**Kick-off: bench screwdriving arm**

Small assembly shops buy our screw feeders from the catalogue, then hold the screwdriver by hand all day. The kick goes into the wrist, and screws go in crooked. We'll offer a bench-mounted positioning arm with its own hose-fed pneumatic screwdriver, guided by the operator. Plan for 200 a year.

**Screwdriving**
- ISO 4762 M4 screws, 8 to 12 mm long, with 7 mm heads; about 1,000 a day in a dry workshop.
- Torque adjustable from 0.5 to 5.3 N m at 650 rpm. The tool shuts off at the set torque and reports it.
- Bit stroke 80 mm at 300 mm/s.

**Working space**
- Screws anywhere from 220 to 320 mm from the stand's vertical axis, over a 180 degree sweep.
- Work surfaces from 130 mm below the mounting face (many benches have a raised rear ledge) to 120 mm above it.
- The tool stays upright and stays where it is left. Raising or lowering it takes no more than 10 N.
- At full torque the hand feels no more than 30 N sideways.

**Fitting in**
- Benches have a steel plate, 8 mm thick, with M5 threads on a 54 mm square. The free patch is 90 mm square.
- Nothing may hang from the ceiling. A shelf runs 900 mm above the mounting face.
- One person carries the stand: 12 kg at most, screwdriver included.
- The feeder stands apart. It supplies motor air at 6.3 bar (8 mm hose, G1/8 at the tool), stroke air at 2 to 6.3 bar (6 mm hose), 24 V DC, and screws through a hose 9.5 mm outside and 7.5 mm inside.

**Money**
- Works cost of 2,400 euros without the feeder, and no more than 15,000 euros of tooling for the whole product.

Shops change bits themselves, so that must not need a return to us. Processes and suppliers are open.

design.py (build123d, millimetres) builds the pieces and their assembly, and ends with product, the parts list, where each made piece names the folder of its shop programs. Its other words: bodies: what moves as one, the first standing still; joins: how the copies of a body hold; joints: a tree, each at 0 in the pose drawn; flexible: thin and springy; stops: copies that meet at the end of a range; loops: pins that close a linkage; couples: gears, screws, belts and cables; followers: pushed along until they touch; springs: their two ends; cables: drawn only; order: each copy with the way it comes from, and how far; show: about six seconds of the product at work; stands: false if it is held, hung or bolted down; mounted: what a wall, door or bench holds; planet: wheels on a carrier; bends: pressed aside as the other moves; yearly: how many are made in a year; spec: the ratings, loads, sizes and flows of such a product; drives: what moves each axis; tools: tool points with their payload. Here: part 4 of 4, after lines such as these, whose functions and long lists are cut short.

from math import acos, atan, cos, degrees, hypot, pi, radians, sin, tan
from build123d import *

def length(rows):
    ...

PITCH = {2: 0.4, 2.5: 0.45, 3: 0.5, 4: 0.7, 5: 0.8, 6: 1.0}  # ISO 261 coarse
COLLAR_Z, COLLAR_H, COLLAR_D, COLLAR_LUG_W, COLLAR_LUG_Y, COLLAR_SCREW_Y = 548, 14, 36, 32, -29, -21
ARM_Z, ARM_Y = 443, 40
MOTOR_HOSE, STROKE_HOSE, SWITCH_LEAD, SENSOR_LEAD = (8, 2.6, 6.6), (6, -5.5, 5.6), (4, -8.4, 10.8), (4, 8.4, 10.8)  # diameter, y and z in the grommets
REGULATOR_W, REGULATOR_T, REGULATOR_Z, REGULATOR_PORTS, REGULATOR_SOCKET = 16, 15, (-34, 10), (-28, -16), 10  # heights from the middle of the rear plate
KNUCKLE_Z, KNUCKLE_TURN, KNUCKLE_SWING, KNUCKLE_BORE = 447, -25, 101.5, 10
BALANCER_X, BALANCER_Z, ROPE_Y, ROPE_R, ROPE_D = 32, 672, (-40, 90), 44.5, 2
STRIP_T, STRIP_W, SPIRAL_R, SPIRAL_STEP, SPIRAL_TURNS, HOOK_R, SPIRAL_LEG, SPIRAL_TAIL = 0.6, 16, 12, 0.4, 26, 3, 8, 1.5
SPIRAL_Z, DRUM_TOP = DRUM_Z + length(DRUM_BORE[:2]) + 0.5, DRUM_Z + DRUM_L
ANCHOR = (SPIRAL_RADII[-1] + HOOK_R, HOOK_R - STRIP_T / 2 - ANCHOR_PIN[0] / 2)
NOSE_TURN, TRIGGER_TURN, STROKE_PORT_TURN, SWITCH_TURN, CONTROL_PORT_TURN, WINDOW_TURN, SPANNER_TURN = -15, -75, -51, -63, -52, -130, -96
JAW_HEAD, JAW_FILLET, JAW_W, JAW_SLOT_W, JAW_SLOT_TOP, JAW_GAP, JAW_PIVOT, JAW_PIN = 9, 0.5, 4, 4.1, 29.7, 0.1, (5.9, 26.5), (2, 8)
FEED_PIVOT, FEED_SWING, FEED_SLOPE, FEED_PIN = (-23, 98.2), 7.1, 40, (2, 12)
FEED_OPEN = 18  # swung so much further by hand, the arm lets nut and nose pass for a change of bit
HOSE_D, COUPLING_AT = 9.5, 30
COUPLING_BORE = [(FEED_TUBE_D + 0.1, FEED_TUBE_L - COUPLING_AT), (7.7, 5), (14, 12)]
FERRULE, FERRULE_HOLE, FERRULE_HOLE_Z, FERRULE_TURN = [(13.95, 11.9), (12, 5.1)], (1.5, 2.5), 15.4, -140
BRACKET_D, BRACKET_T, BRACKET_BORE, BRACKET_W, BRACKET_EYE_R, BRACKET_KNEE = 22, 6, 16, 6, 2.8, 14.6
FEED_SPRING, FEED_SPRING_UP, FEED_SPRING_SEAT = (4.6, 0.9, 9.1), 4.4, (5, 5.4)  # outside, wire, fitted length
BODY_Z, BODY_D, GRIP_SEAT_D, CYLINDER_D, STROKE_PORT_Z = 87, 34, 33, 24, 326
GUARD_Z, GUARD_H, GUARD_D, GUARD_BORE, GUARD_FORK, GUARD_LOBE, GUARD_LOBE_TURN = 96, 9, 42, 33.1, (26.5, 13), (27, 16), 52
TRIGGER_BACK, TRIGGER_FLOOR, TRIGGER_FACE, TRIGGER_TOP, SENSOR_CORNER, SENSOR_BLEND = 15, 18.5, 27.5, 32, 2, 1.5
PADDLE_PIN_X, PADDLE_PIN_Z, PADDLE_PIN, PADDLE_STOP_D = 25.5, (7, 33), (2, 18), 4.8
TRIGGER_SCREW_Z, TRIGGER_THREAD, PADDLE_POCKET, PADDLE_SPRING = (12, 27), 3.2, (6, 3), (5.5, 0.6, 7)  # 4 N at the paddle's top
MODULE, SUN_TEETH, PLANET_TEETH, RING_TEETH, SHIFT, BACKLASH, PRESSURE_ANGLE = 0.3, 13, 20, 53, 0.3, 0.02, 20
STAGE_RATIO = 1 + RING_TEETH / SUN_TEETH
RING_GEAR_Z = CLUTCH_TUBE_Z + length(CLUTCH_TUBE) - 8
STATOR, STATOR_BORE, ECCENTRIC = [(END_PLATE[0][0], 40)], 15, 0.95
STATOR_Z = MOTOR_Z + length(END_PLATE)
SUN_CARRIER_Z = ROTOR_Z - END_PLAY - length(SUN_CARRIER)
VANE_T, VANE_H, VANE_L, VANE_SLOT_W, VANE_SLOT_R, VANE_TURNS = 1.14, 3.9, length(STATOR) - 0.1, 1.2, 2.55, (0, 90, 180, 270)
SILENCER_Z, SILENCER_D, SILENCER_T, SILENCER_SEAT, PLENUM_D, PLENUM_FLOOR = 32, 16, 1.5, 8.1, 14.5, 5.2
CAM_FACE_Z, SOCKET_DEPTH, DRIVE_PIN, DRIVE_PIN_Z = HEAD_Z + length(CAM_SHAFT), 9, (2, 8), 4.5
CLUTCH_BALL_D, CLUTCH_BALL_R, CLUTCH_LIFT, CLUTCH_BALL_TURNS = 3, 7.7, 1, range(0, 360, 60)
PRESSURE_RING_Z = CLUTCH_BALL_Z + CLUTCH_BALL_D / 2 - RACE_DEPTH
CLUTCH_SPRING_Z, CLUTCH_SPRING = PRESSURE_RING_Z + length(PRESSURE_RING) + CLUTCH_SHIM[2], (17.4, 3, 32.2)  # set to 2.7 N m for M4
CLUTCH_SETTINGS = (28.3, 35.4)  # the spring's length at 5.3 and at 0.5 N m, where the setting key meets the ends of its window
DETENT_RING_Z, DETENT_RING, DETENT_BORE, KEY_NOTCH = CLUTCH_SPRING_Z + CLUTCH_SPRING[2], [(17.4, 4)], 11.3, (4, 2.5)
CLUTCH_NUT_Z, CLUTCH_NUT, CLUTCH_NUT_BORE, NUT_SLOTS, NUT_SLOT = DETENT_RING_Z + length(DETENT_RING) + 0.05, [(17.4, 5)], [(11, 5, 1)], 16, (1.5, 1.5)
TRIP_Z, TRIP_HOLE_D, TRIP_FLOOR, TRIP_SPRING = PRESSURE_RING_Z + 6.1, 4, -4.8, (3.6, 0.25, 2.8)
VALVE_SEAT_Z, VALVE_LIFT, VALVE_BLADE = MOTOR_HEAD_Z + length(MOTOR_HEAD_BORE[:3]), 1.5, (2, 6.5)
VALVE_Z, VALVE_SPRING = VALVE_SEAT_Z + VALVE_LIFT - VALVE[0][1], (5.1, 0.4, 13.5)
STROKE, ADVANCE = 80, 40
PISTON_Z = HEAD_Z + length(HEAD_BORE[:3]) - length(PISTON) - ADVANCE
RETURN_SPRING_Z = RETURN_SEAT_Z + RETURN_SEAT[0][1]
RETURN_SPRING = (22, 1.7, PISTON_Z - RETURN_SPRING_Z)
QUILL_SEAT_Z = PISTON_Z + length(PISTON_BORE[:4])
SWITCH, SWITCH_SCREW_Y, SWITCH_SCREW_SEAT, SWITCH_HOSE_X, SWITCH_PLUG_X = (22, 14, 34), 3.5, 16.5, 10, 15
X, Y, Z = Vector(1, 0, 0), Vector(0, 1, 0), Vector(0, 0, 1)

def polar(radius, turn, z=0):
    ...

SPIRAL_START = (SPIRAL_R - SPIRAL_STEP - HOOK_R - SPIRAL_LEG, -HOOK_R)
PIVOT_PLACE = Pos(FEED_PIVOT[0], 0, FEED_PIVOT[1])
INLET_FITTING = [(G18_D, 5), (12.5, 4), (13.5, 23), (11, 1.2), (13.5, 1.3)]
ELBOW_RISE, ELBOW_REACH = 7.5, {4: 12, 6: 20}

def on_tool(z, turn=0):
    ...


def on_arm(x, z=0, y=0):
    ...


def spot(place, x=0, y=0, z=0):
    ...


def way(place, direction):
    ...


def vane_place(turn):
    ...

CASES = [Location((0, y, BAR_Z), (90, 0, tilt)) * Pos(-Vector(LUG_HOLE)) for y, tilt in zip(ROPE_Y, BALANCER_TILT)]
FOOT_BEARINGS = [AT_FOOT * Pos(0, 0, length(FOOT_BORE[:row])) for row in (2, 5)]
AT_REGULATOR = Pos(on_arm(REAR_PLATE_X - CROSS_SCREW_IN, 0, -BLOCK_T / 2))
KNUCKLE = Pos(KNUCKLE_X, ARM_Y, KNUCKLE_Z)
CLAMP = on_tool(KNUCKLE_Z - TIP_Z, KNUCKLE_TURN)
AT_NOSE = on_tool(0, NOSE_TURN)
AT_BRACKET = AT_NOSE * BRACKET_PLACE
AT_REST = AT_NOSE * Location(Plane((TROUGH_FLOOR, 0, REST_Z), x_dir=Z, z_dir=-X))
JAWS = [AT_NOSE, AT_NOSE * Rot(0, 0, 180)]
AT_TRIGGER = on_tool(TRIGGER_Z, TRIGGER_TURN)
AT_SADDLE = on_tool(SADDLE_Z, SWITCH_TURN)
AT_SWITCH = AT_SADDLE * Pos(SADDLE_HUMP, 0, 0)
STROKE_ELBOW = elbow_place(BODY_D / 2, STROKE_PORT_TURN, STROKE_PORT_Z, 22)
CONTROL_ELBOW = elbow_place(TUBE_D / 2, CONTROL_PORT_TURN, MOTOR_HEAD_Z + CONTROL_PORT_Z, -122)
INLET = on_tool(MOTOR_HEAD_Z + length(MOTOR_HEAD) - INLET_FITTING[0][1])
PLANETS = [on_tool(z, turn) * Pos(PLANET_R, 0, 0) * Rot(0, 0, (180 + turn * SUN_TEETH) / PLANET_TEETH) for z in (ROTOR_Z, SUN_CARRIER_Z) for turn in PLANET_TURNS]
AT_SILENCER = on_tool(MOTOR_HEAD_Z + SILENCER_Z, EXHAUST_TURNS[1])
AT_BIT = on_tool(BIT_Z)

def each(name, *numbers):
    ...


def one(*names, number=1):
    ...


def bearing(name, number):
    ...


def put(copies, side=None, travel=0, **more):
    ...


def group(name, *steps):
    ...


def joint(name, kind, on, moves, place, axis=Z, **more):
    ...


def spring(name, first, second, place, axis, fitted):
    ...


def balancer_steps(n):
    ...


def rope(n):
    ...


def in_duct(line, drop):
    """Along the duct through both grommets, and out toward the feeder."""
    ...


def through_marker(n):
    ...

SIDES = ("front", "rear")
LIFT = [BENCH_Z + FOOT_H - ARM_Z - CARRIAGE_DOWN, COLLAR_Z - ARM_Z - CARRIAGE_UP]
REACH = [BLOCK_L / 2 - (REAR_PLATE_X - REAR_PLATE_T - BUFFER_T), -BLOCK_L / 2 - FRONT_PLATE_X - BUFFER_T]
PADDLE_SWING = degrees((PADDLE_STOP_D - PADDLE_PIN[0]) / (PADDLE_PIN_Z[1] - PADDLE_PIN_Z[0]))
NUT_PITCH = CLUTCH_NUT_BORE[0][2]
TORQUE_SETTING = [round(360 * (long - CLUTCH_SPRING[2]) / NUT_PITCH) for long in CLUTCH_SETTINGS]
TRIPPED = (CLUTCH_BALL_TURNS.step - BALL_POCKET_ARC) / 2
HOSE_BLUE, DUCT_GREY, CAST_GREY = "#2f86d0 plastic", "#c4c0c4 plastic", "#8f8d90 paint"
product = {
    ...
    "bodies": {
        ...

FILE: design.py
        "feed arm": one("Feed bracket", "Hose coupling", "Feed tube", "Hose ferrule", "Hose clip", "Hose clip screw"),
        **{f"jaw {n}": each("Jaw", n) for n in (1, 2)},
        "piston": one("Piston", "Piston seal", "Quill seal", "Piston circlip", "Spindle bearing outer"),
        "quill": one("Quill", "Quill circlip", "Spindle bearing inner", "Bit holder", "Bit spring", "Bit", "Bayonet pin"),
        "cam": [*one("Cam shaft", "Cam circlip", "Drive shaft", "Drive pin"), "Spindle bearing inner-2"],
        "spindle": [*one("Output carrier", "Clutch spindle", "Clutch screw", "Clutch spring", "Trip spring"), *each("Planet pin", 4, 5, 6), "Spindle bearing inner-3"],
        "setting nut": one("Clutch nut"),
        "detent ring": [*one("Detent ring"), *each("Detent ball", 1, 2)],
        "pressure ring": [*one("Pressure ring", "Clutch shim"), *each("Clutch ball", *range(1, 7))],  # the balls also roll in the spindle's holes
        "trip pin": one("Trip pin"),
        "valve": one("Valve", "Push rod"),
        "sun carrier": [*one("Sun carrier"), *each("Planet pin", 1, 2, 3)],
        **{f"planet {n}": each("Planet", n) for n in range(1, 7)},
        "rotor": [*one("Rotor"), *each("Rotor spacer", 1, 2), *each("Rotor bearing inner", 1, 2)],
        **{f"vane {n}": each("Vane", n) for n in range(1, 5)},
    },
    "joins": [
        *[[copy, "Foot-1", "press"] for copy in one("Lower bearing outer", "Upper bearing outer")],
        ["Upper bearing inner-1", "Column-1", "press"],
        *[[copy, "Carriage-1", "press"] for copy in each("Column bushing", 1, 2)],
        *[[copy, "Slide block-1", "press"] for copy in each("Rod bushing", 1, 2, 3, 4)],
        *[[plate, copy, "clamp"] for plate in one("Front plate", "Rear plate") for copy in each("Rod", 1, 2)],
        *[[f"Buffer-{n}", f"Rod-{2 - n % 2}", "press"] for n in (1, 2, 3, 4)],
        ["Duct lid-1", "Duct-1", "snap"],
        *[[copy, "Duct-1", "glue"] for copy in each("Grommet", 1, 2)],
        ["Clamp cap-1", "Tool body-1", "clamp"],
        ["Front saddle-1", "Clutch tube-1", "clamp"],
        ["Hanger plug-1", "Hanger-1", "press"],  # it holds by its ribs
        *[join for n in (1, 2) for join in (
            [f"Face plate-{n}", f"Balancer cover-{n}", "glue"],
            [f"Anchor pin-{n}", f"Drum-{n}", "press"],
            [f"Hub pin-{n}", f"Arbor-{n}", "press"],
            [f"Crimp sleeve-{n}", f"Rope eye-{n}", "crimp"],
            [f"Jaw pin-{n}", "Nose-1", "press"],
            [f"Paddle pin-{n}", "Trigger housing-1", "press"],
            [f"Rotor bearing inner-{n}", "Rotor-1", "press"])],
        *[[f"Drum bearing outer-{n}", f"Drum-{(n + 1) // 2}", "press"] for n in (1, 2, 3, 4)],
        ["Grip-1", "Tool body-1", "glue"],
        ["Stop tube-1", "Return seat-1", "glue"],
        ["Feed pin-1", "Hand guard-1", "press"],
        ["Hose coupling-1", "Feed bracket-1", "press"],
        ["Feed tube-1", "Hose coupling-1", "glue"],
        ["Plug-1", "Pressure switch-1", "press"],  # plugged in, and held by its M8 coupling nut
        ["Plug-2", "Start sensor-1", "press"],  # likewise
        ["Quill circlip-1", "Quill-1", "snap"],
        ["Cam circlip-1", "Cam shaft-1", "snap"],
        ["Bayonet pin-1", "Bit-1", "press"],
        ["Drive pin-1", "Drive shaft-1", "press"],
        ["Spindle bearing inner-2", "Cam shaft-1", "press"],
        ["Spindle bearing inner-3", "Output carrier-1", "press"],
        *[[f"Planet pin-{n}", "Sun carrier-1" if n < 4 else "Output carrier-1", "press"] for n in range(1, 7)],
        ["Silencer-1", "Motor head-1", "press"],
        ["Motor pin-1", "Rear bearing plate-1", "press"],
        ["Push rod-1", "Valve-1", "solder"],
    ],
    "joints": [
        # The bushings' loaded balls and the ropes take the column round with the arm; the hoses end the turn
        joint("swivel", "hinge", "frame", "column", FOOT_BEARINGS[0]),
        joint("lift", "slide", "column", "carriage", Pos(0, 0, ARM_Z), range=LIFT),
        joint("reach", "slide", "carriage", "arm", Pos(on_arm(0)), X, range=REACH),
        joint("knuckle", "hinge", "arm", "tool", KNUCKLE, range=[-KNUCKLE_SWING - KNUCKLE_TURN, KNUCKLE_SWING - KNUCKLE_TURN], holds_by=one("Knuckle screw", "Fork")),
        joint("stroke", "slide", "tool", "piston", on_tool(PISTON_Z), -Z, range=[-ADVANCE, STROKE - ADVANCE]),
        joint("spindle", "hinge", "tool", "spindle", on_tool(RING_GEAR_Z), -Z),
        *[joint(f"{side} drum", "hinge", "column", f"{side} drum", case) for side, case in zip(SIDES, CASES)],
        # A spanner winds the arbor one way only; it runs back when the wrap spring's lever is pushed
        *[joint(f"{side} tension", "hinge", "column", f"{side} arbor", CASES[n - 1], holds_by=one("Wrap spring", "Ratchet hub", number=n)) for n, side in enumerate(SIDES, 1)],
        joint("collar", "slide", "column", "collar", Pos(0, 0, COLLAR_Z), range=[-LIFT[1], 30.5], after={"lever": 180}, holds_by=one("Collar", "Column")),  # loosened, it turns too
        joint("lever", "screw", "collar", "lever", Pos(0, COLLAR_SCREW_Y, COLLAR_Z + COLLAR_H / 2), X, pitch=PITCH[5], range=[0, 180]),  # it can be screwed right out
        joint("paddle", "hinge", "tool", "paddle", AT_TRIGGER * Pos(PADDLE_PIN_X, 0, PADDLE_PIN_Z[0]), -Y, range=[0, PADDLE_SWING]),
        joint("feed arm", "hinge", "tool", "feed arm", AT_NOSE * PIVOT_PLACE, Y, range=[-FEED_SWING, FEED_OPEN]),
        *[joint(f"jaw {n}", "hinge", "tool", f"jaw {n}", place * Pos(0, *JAW_PIVOT), X, range=[0, 7]) for n, place in enumerate(JAWS, 1)],
        joint("slip", "hinge", "spindle", "cam", on_tool(CAM_FACE_Z)),
        joint("telescope", "slide", "cam", "quill", on_tool(QUILL_SEAT_Z), -Z, range=[-ADVANCE, STROKE - ADVANCE]),
        joint("clutch lift", "slide", "spindle", "pressure ring", on_tool(PRESSURE_RING_Z), range=[0, CLUTCH_LIFT]),
        joint("torque setting", "screw", "spindle", "setting nut", on_tool(CLUTCH_NUT_Z), pitch=NUT_PITCH, range=TORQUE_SETTING, holds_by=one("Detent ball", "Clutch nut")),
        joint("detent", "slide", "spindle", "detent ring", on_tool(DETENT_RING_Z), range=[CLUTCH_SETTINGS[0] - CLUTCH_SPRING[2] - 0.3, CLUTCH_SETTINGS[1] - CLUTCH_SPRING[2]]),
        joint("trip", "slide", "spindle", "trip pin", on_tool(TRIP_Z), -Y, range=[0, CLUTCH_LIFT]),
        joint("valve", "slide", "tool", "valve", on_tool(VALVE_Z), -Z, range=[0, VALVE_LIFT], after={"slip": TRIPPED}),  # air shuts it; its spring lifts it when the line is vented
        joint("sun carrier", "hinge", "tool", "sun carrier", on_tool(SUN_CARRIER_Z), -Z),
        *[joint(f"planet {n}", "hinge", "sun carrier" if n < 4 else "spindle", f"planet {n}", place, -Z) for n, place in enumerate(PLANETS, 1)],
        joint("rotor", "hinge", "tool", "rotor", on_tool(STATOR_Z), -Z),
        # Air from the rear plate's kidney groove pushes the vanes out against the cylinder.
        *[joint(f"vane {n}", "slide", "rotor", f"vane {n}", vane_place(turn), X, range=[ECCENTRIC * (cos(radians(turn)) + side) + 0.1 * side for side in (-1, 1)], holds_by="load")
          for n, turn in enumerate(VANE_TURNS, 1)],
    ],
    "stops": [
        {"joint": "lift", "at": LIFT[0], "between": one("Carriage", "Foot")},
        {"joint": "lift", "at": LIFT[1], "between": one("Carriage", "Collar")},
        {"joint": "reach", "at": REACH[0], "between": ["Buffer-3", "Slide block-1"]},
        {"joint": "reach", "at": REACH[1], "between": one("Buffer", "Slide block")},
        {"joint": "stroke", "at": -ADVANCE, "between": one("Piston", "Tool head")},
        {"joint": "stroke", "at": STROKE - ADVANCE, "between": one("Piston", "Stop tube")},
        {"joint": "paddle", "at": PADDLE_SWING, "between": ["Paddle-1", "Paddle pin-2"]},
        {"joint": "valve", "at": VALVE_LIFT, "between": one("Valve", "Motor head")},
    ],
    "loops": [{"between": ["piston", "quill"], "at": on_tool(QUILL_SEAT_Z + 2.5).position, "axis": Z}],
    "couples": [
        *[{"follows": f"{side} drum", "drive": "lift", "ratio": -degrees(1 / ROPE_R), "cable": True} for side in SIDES],
        {"follows": "sun carrier", "drive": "spindle", "ratio": STAGE_RATIO, "between": ["Sun carrier-1", "Planet-4"], "planet": True},
        {"follows": "rotor", "drive": "sun carrier", "ratio": STAGE_RATIO, "between": one("Rotor", "Planet"), "planet": True},
        *[{"follows": f"planet {n}", "drive": "sun carrier" if n < 4 else "spindle", "ratio": -RING_TEETH / PLANET_TEETH, "between": [f"Planet-{n}", "Ring gear-1"], "planet": True} for n in range(1, 7)],
    ],
    "followers": [
        {"joint": "feed arm", "between": one("Feed tube", "Bit"), "toward": -1},
        *[{"joint": f"jaw {n}", "between": [f"Jaw-{n}", "Bit-1"], "toward": -1} for n in (1, 2)],
        {"joint": "clutch lift", "between": one("Clutch ball", "Cam shaft"), "toward": -1},
        {"joint": "detent", "between": one("Detent ball", "Clutch nut"), "toward": 1},
        {"joint": "trip", "between": one("Trip pin", "Pressure ring"), "toward": -1},
        *[{"joint": f"vane {n}", "between": [f"Vane-{n}", "Motor cylinder-1"], "toward": 1} for n in range(1, 5)],
    ],
    "bends": [["Jaw spring-1", copy] for copy in each("Jaw", 1, 2)],
    "springs": [
        spring("Return", "tool", "piston", on_tool(RETURN_SPRING_Z), Z, RETURN_SPRING[2]),
        spring("Clutch", "pressure ring", "detent ring", on_tool(CLUTCH_SPRING_Z), Z, CLUTCH_SPRING[2]),
        spring("Trip", "spindle", "trip pin", on_tool(TRIP_Z) * Pos(0, TRIP_FLOOR, 0), Y, TRIP_SPRING[2]),
        spring("Valve", "valve", "tool", on_tool(VALVE_SEAT_Z + VALVE_LIFT), -Z, VALVE_SPRING[2]),
        spring("Paddle", "tool", "paddle", AT_TRIGGER * Pos(TRIGGER_FLOOR, 0, TRIGGER_SCREW_Z[1]), X, PADDLE_SPRING[2]),
        spring("Feed", "tool", "feed arm", AT_NOSE * Pos(-GRIP_SEAT_D / 2, 0, FEED_PIVOT[1] + FEED_SPRING_UP), -X, FEED_SPRING[2]),
        *[{"copy": f"Spiral spring-{n}", "from": [f"{SIDES[n - 1]} arbor", spot(case, *SPIRAL_START, SPIRAL_Z + STRIP_W / 2)],
           "to": [f"{SIDES[n - 1]} drum", spot(case, ANCHOR[0] + HOOK_R, -SPIRAL_TAIL, SPIRAL_Z + STRIP_W / 2)]} for n, case in enumerate(CASES, 1)],
    ],
    # Spindle: at 6.3 bar the motor stalls at 0.29 N m, which is 6.2 N m after gearing and losses. The clutch trips at 0.5 to 5.3 N m; the 3 mm hexagon is proof to 6.6 N m.
    # Stroke: the regulator holds the 24 mm piston to 2 bar, which gives 90 N, less 25 to 48 N for its spring.
    "drives": [
        {"joint": "spindle", "by": one("Motor cylinder", "Vane"), "rated": 2.7, "peak": 5.3, "speed": 3900},
        {"joint": "stroke", "by": one("Tool body", "Piston"), "rated": 42, "peak": 65, "speed": 300},
    ],
    "tools": [{"on": "Bit-1", "at": AT_BIT.position, "payload_kg": 0.01}],
    # All supplies come from the feeder's controller, which stands apart; its dump valve and stop button cut both air lines.
    #   Air 6.3 bar, 4 l/s: 8 mm hose through the duct to the motor's inlet; the 4 mm hose takes the motor's pressure to the pressure switch.
    #   Air 2 to 6.3 bar: 6 mm hose to the regulator on the rear plate, and from there at 2 bar through the duct to the stroke elbow.
    #   Blast air with one screw: 9.5 x 7.5 polyurethane hose, 90 Shore A, to the feed arm. It hangs free from the feeder, and here goes with the arm
    #   24 V DC, 40 mA: a three-core lead (plus, minus, signal) each to the pressure switch and the start sensor.
    "cables": [
        rope(1),
        rope(2),
        {"d": MOTOR_HOSE[0], "finish": HOSE_BLUE, "through": [
            ["tool", spot(INLET, z=length(INLET_FITTING) - 14), Z], ["tool", spot(INLET, z=length(INLET_FITTING)), Z], ["tool", [-281, 60, 775]],
            *[["arm", point] for point in ([-257, 58, 782], [-231, 55, 773], [-215, 52, 751], [-213, 50, 719], [-222, 48, 683], [-238, 46, 637], [-251, 44, 591], [-255, 43, 555], [-249, 43, 520], [-237, 43, 498])],
            *in_duct(MOTOR_HOSE, 7.5)]},
        {"d": STROKE_HOSE[0], "finish": HOSE_BLUE, "through": [
            *[["tool", spot(STROKE_ELBOW, x, 0, ELBOW_RISE), way(STROKE_ELBOW, X)] for x in (ELBOW_REACH[6] - 8, ELBOW_REACH[6])], ["arm", [-250, 55, 477]], ["arm", [-235, 40, 479]], *in_duct(STROKE_HOSE, 3),
            ["arm", [163.5, 30, 451.5]], ["arm", [157.5, 22, 434]],
            *[["arm", spot(AT_REGULATOR, REGULATOR_W / 2 + x, -REGULATOR_T / 2, REGULATOR_PORTS[1]), -X] for x in (0, -8)]]},
        {"d": STROKE_HOSE[0], "finish": HOSE_BLUE, "through": [
            *[["arm", spot(AT_REGULATOR, REGULATOR_W / 2 + x, -REGULATOR_T / 2, REGULATOR_PORTS[0]), X] for x in (-8, 0, 24)]]},
        {"d": 4, "finish": HOSE_BLUE, "through": [
            *[["tool", spot(CONTROL_ELBOW, x, 0, ELBOW_RISE), way(CONTROL_ELBOW, X)] for x in (ELBOW_REACH[4] - 5, ELBOW_REACH[4])], ["tool", [-296, 43, 650]], ["tool", [-295, 42, 633]], ["tool", [-288, 41, 615]],
            *[["tool", spot(AT_SWITCH, SWITCH_HOSE_X, 0, SWITCH[2] / 2 - z), -Z] for z in (0, 7)]]},
        {"d": SWITCH_LEAD[0], "finish": "black rubber", "through": [*through_marker(0), ["arm", [-254, 33, 496]], ["arm", [-236, 31, 486]], *in_duct(SWITCH_LEAD, 2.5)]},
        {"d": SENSOR_LEAD[0], "finish": "dark grey rubber", "through": [*through_marker(1), ["arm", [-257, 48, 500]], ["arm", [-237, 51, 495]], *in_duct(SENSOR_LEAD, 3)]},
        {"d": HOSE_D, "finish": "#b4b2ba plastic", "through": [
            *[["feed arm", spot(AT_BRACKET, z=z), way(AT_BRACKET, Z)] for z in (BRACKET_T - COUPLING_BORE[2][1] + 0.5, BRACKET_T + FERRULE[1][1])],
            *[["tool", point] for point in ([-355, 82, 278], [-358, 90, 315], [-353, 97, 362], [-338, 102, 401], [-321, 105, 429])],
            *[["arm", point] for point in ([-279, 108, 476], [-215, 110, 518], [-148, 110, 544], [-81, 110, 558], [-15, 110, 564], [57, 110, 561], [118, 110, 552], [166, 110, 542])]]},
    ],
    # Set screws, rope studs, lug screws, the top screw and the clutch screw go in with thread locker. The screwdriver's housing threads are tightened to 20 N m.
    # Ball stops, rope clamps and cable markers are threaded on along their ropes and leads
    "order": [
        group("stand", put("Foot-1"), put(bearing("Upper", 1), -Z, 60), put("Column-1", Z, 60), put(bearing("Lower", 1), -Z, 20), put("Foot circlip-1", -Z, 8), put("Column circlip-1", -Z, 8)),
        put("@stand"), put(each("Foot bolt", 1, 2), Z, 30),
        group("block", put("Slide block-1"), put(each("Rod bushing", 1, 2), -X, 30), put(each("Rod bushing", 3, 4), X, 30)),
        group("carriage", put("Carriage-1"), put("Column bushing-1", -Z, 45), put("Column bushing-2", Z, 45), put("Bushing circlip-1", -Z, 6), put("Bushing circlip-2", Z, 6),
              put("@block", Y, 10), put(each("Block screw", 1, 2), Y, 42), put("Front stud-1", -Y, 10), put("Rear stud-1", Y, 10)),
        put("@carriage", Z, 365), put("Collar-1", Z, 175), put("Clamp lever-1", X, 32),
        put(each("Rod", 1, 2), X, 275), put(each("Buffer", 1, 2), -X, 38), put(each("Buffer", 3, 4), X, 25), put("Front plate-1", -X, 35), put("Rear plate-1", X, 20),
        put(each("Cross screw", 1, 2, 3, 4), Y, 32), put("Adapter-1", -Y, 12), put(each("Cross screw", 5, 6), -Y, 32),
        group("link", put("Link-1"), put("Knuckle set screw-1", way(CLAMP, X), 10)),
        group("knuckle", put("Fork-1"), put("@link", -X, 30), put(each("Thrust washer", 1, 2), -Y, 25), put("Knuckle pin-1", Z, 50), put("Knuckle screw-1", -Z, 20)),
        put("@knuckle", -X, 20), put(each("Fork screw", 1, 2), -Y, 20), put("Duct-1", Y, 35), put(each("Duct screw", 1, 2), Z, 30), put("Grommet-1", -X, 28), put("Grommet-2", X, 10),
        put("Stroke regulator-1", -Y, 20), put(each("Regulator screw", 1, 2), -Y, 28),
        put("Hanger-1", Z, 20), put("Top washer-1", Z, 35), put("Top screw-1", Z, 50), put("Hanger bar-1", Y, 55), put("Bar set screw-1", Z, 8), put("Hanger plug-1", Z, 8),
        *balancer_steps(1), *balancer_steps(2),
        group("rear plate", put("Rear bearing plate-1"), put("Motor pin-1", Z, 12)),
        group("first stage", put("Sun carrier-1"), put(each("Planet pin", 1, 2, 3), Z, 6), put(each("Planet", 1, 2, 3), Z, 8)),
        group("second stage", put("Output carrier-1"), put(each("Planet pin", 4, 5, 6), Z, 6), put(each("Planet", 4, 5, 6), Z, 8), put(bearing("Spindle", 3), -Z, 14)),
        group("clutch", put("Cam shaft-1"), put("Bearing shim-1", -Z, 24), put(bearing("Spindle", 2), -Z, 24), put("Cam circlip-1", -Z, 18), put("Clutch spindle-1", Z, 10), put("Clutch screw-1", -Z, 32),
              put("Drive shaft-1", -Z, 12), put("Drive pin-1", Y, 10), put(each("Clutch ball", *range(1, 7)), Z, 20), put("Trip spring-1", Y, 12), put("Trip pin-1", Y, 10),
              put("Pressure ring-1", Z, 78, aside={"Trip pin-1": [0, -1.15, 0]}), put("Clutch shim-1", Z, 65), put("Clutch spring-1", Z, 65),
              put("Detent ring-1", Z, 30), put(each("Detent ball", 1, 2), Z, 25), put("Clutch nut-1", Z, 25)),
        group("valve", put("Valve-1"), put("Push rod-1", -Z, 6)),
        group("motor", put("Rotor-1"), put("Rotor spacer-2", Z, 10), put("@rear plate", Z, 12), put(bearing("Rotor", 2), Z, 8), put(each("Vane", 1, 2, 3, 4), -Z, 55),
              put("Motor cylinder-1", -Z, 55), put("Rotor spacer-1", -Z, 22), put("Front bearing plate-1", -Z, 22), put(bearing("Rotor", 1), -Z, 22),
              put("Motor head-1", Z, 6), put("Motor tube-1", -Z, 70), put("Bearing retainer-1", -Z, 25), put("Ring gear-1", -Z, 25),
              put("Gear spacer-1", -Z, 40), put("@first stage", -Z, 35), put("Gear spacer-2", -Z, 22), put("@second stage", -Z, 18), put("Clutch tube-1", -Z, 22), put("Lock ring-1", -Z, 14),
              put("Silencer-1", way(AT_SILENCER, X), 8), put("Valve spring-1", Z, 40), put("@valve", Z, 210), put("Valve circlip-1", Z, 16),
              put("Inlet fitting-1", Z, 8), put("Control elbow-1", way(CONTROL_ELBOW, Z), 8)),
        group("head", put("Tool head-1"), put("Shaft seal-1", Z, 20), put("@clutch", Z, 140)),
        group("piston", put("Piston-1"), put("Piston seal-1", -Z, 10), put("Quill seal-1", -Z, 8), put(bearing("Spindle", 1), Z, 34), put("Piston circlip-1", Z, 28),
              put("Quill-1", -Z, 24), put("Quill circlip-1", Z, 28), put("Bit holder-1", -Z, 10), put("Bit spring-1", -Z, 28),
              put("Bit-1", -Z, 20), put("Bayonet pin-1", Y, 12)),
        group("stop", put("Return seat-1"), put("Stop tube-1", Z, 8)),
        group("nose", put("Nose-1"), *[step for n, place in enumerate(JAWS, 1) for step in (put(f"Jaw-{n}", way(place, Y), 10), put(f"Jaw pin-{n}", way(place, X), 14))],
              put("Jaw spring-1", way(AT_NOSE, X), 14), put("Screw rest-1", way(AT_REST, Z), 5), put("Rest screw-1", way(AT_REST, Z), 12)),
        group("feed arm", put("Feed bracket-1"), put("Hose coupling-1", way(AT_BRACKET, -Z), 8), put("Feed tube-1", way(AT_BRACKET, -Z), 15),
              put("Hose ferrule-1", way(AT_BRACKET, Z), 20), put("Hose clip-1", way(AT_BRACKET, Z), 12), put("Hose clip screw-1", way(AT_BRACKET, Z), 15)),

        group("screwdriver", put("Tool body-1"), put("Grip-1", -Z, 145), put("Hand guard-1", -Z, 20), put("Guard set screw-1", polar(1, NOSE_TURN + GUARD_LOBE_TURN), 12),
              put("Trigger housing-1", way(AT_TRIGGER, X), 10), put(each("Trigger screw", 1, 2), way(AT_TRIGGER, X), 12), put("Paddle spring-1", way(AT_TRIGGER, X), 10),
              put("Paddle-1", way(AT_TRIGGER, X), 12), put(each("Paddle pin", 1, 2), way(AT_TRIGGER, Y), 20),
              put("Head seal-1", Z, 10), put("@head", Z, 120), put("Clutch sleeve-1", Z, 82), put("Head set screw-1", polar(1, SPANNER_TURN), 8), put("@motor", Z, 62),
              put("@piston", -Z, 220), put("Return spring-1", -Z, 250), put("@stop", -Z, 210), put("Body circlip-1", -Z, 80), put("@nose", -Z, 80), put("Nose nut-1", -Z, 100),
              put("Feed spring-1", way(AT_NOSE, -X), 12), put("@feed arm", way(AT_NOSE, -X), 15), put("Feed pin-1", way(AT_NOSE, Y), 15),
              put("Stroke elbow-1", way(STROKE_ELBOW, Z), 8), put("Rear saddle-1", way(AT_SADDLE, -X), 15), put("Front saddle-1", way(AT_SADDLE, X), 15),
              put(each("Saddle screw", 1, 2), way(AT_SADDLE, X), 20), put("Pressure switch-1", way(AT_SADDLE, X), 10), put(each("Switch screw", 1, 2), way(AT_SADDLE, X), 28)),
        put("@screwdriver", way(CLAMP, -X), 40), put("Clamp cap-1", way(CLAMP, -X), 20), put(each("Clamp screw", 1, 2, 3, 4), way(CLAMP, -X), 20),
        group("sensor", put("Start sensor-1"), put("Sensor nut-1", -Z, 18)),
        put("@sensor", Z, 32), put(one("Plug", "Plug nut"), -Z, 8), put(one("Plug", "Plug nut", number=2), Z, 15), put(each("Cable marker", 1, 2), -Y, 15), put("Duct lid-1", Z, 10),
    ],
    "show": [
        {"move": {"stroke": -ADVANCE, "swivel": 35, "reach": -50}, "seconds": 1.2},
        {"move": {"lift": -100}, "seconds": 0.8},
        {"move": {"paddle": PADDLE_SWING, "stroke": STROKE - ADVANCE, "spindle": 720}, "seconds": 1.2},
        {"move": {"paddle": 0, "stroke": -ADVANCE, "lift": 15}, "seconds": 0.8},
        {"move": {"swivel": -25, "reach": 100}, "seconds": 1},
        {"move": {"lift": -100}, "seconds": 0.7},
        {"move": {"paddle": PADDLE_SWING, "stroke": STROKE - ADVANCE, "spindle": 1440}, "seconds": 1.2},
        {"move": {"paddle": 0, "stroke": 0, "lift": 0, "swivel": 0, "reach": 0}, "seconds": 1.1},
    ],
    "stands": False,
    "mounted": ["Foot-1", *each("Foot bolt", 1, 2)],
    "spec": {
        "grams": 10000,
        "volts": 24,
        "mates": [["Motor head-1", "G1/8"]],
        "loads": [{"joint": "spindle", "newton_metres": 5.3}, {"on": "Grip-1", "newtons": 30, "way": Y}, {"in": "Tool body-1", "bar": 6.3}, {"in": "Motor head-1", "bar": 6.3}],
        "flows": [
            {"of": "air", "bar": 6.3, "in": spot(INLET, z=length(INLET_FITTING) - 2), "out": spot(AT_SILENCER, (PLENUM_FLOOR + SILENCER_SEAT) / 2),
             "open": {"valve": 0}, "shut": {"slip": TRIPPED, "valve": VALVE_LIFT}},
        ],
    },
}
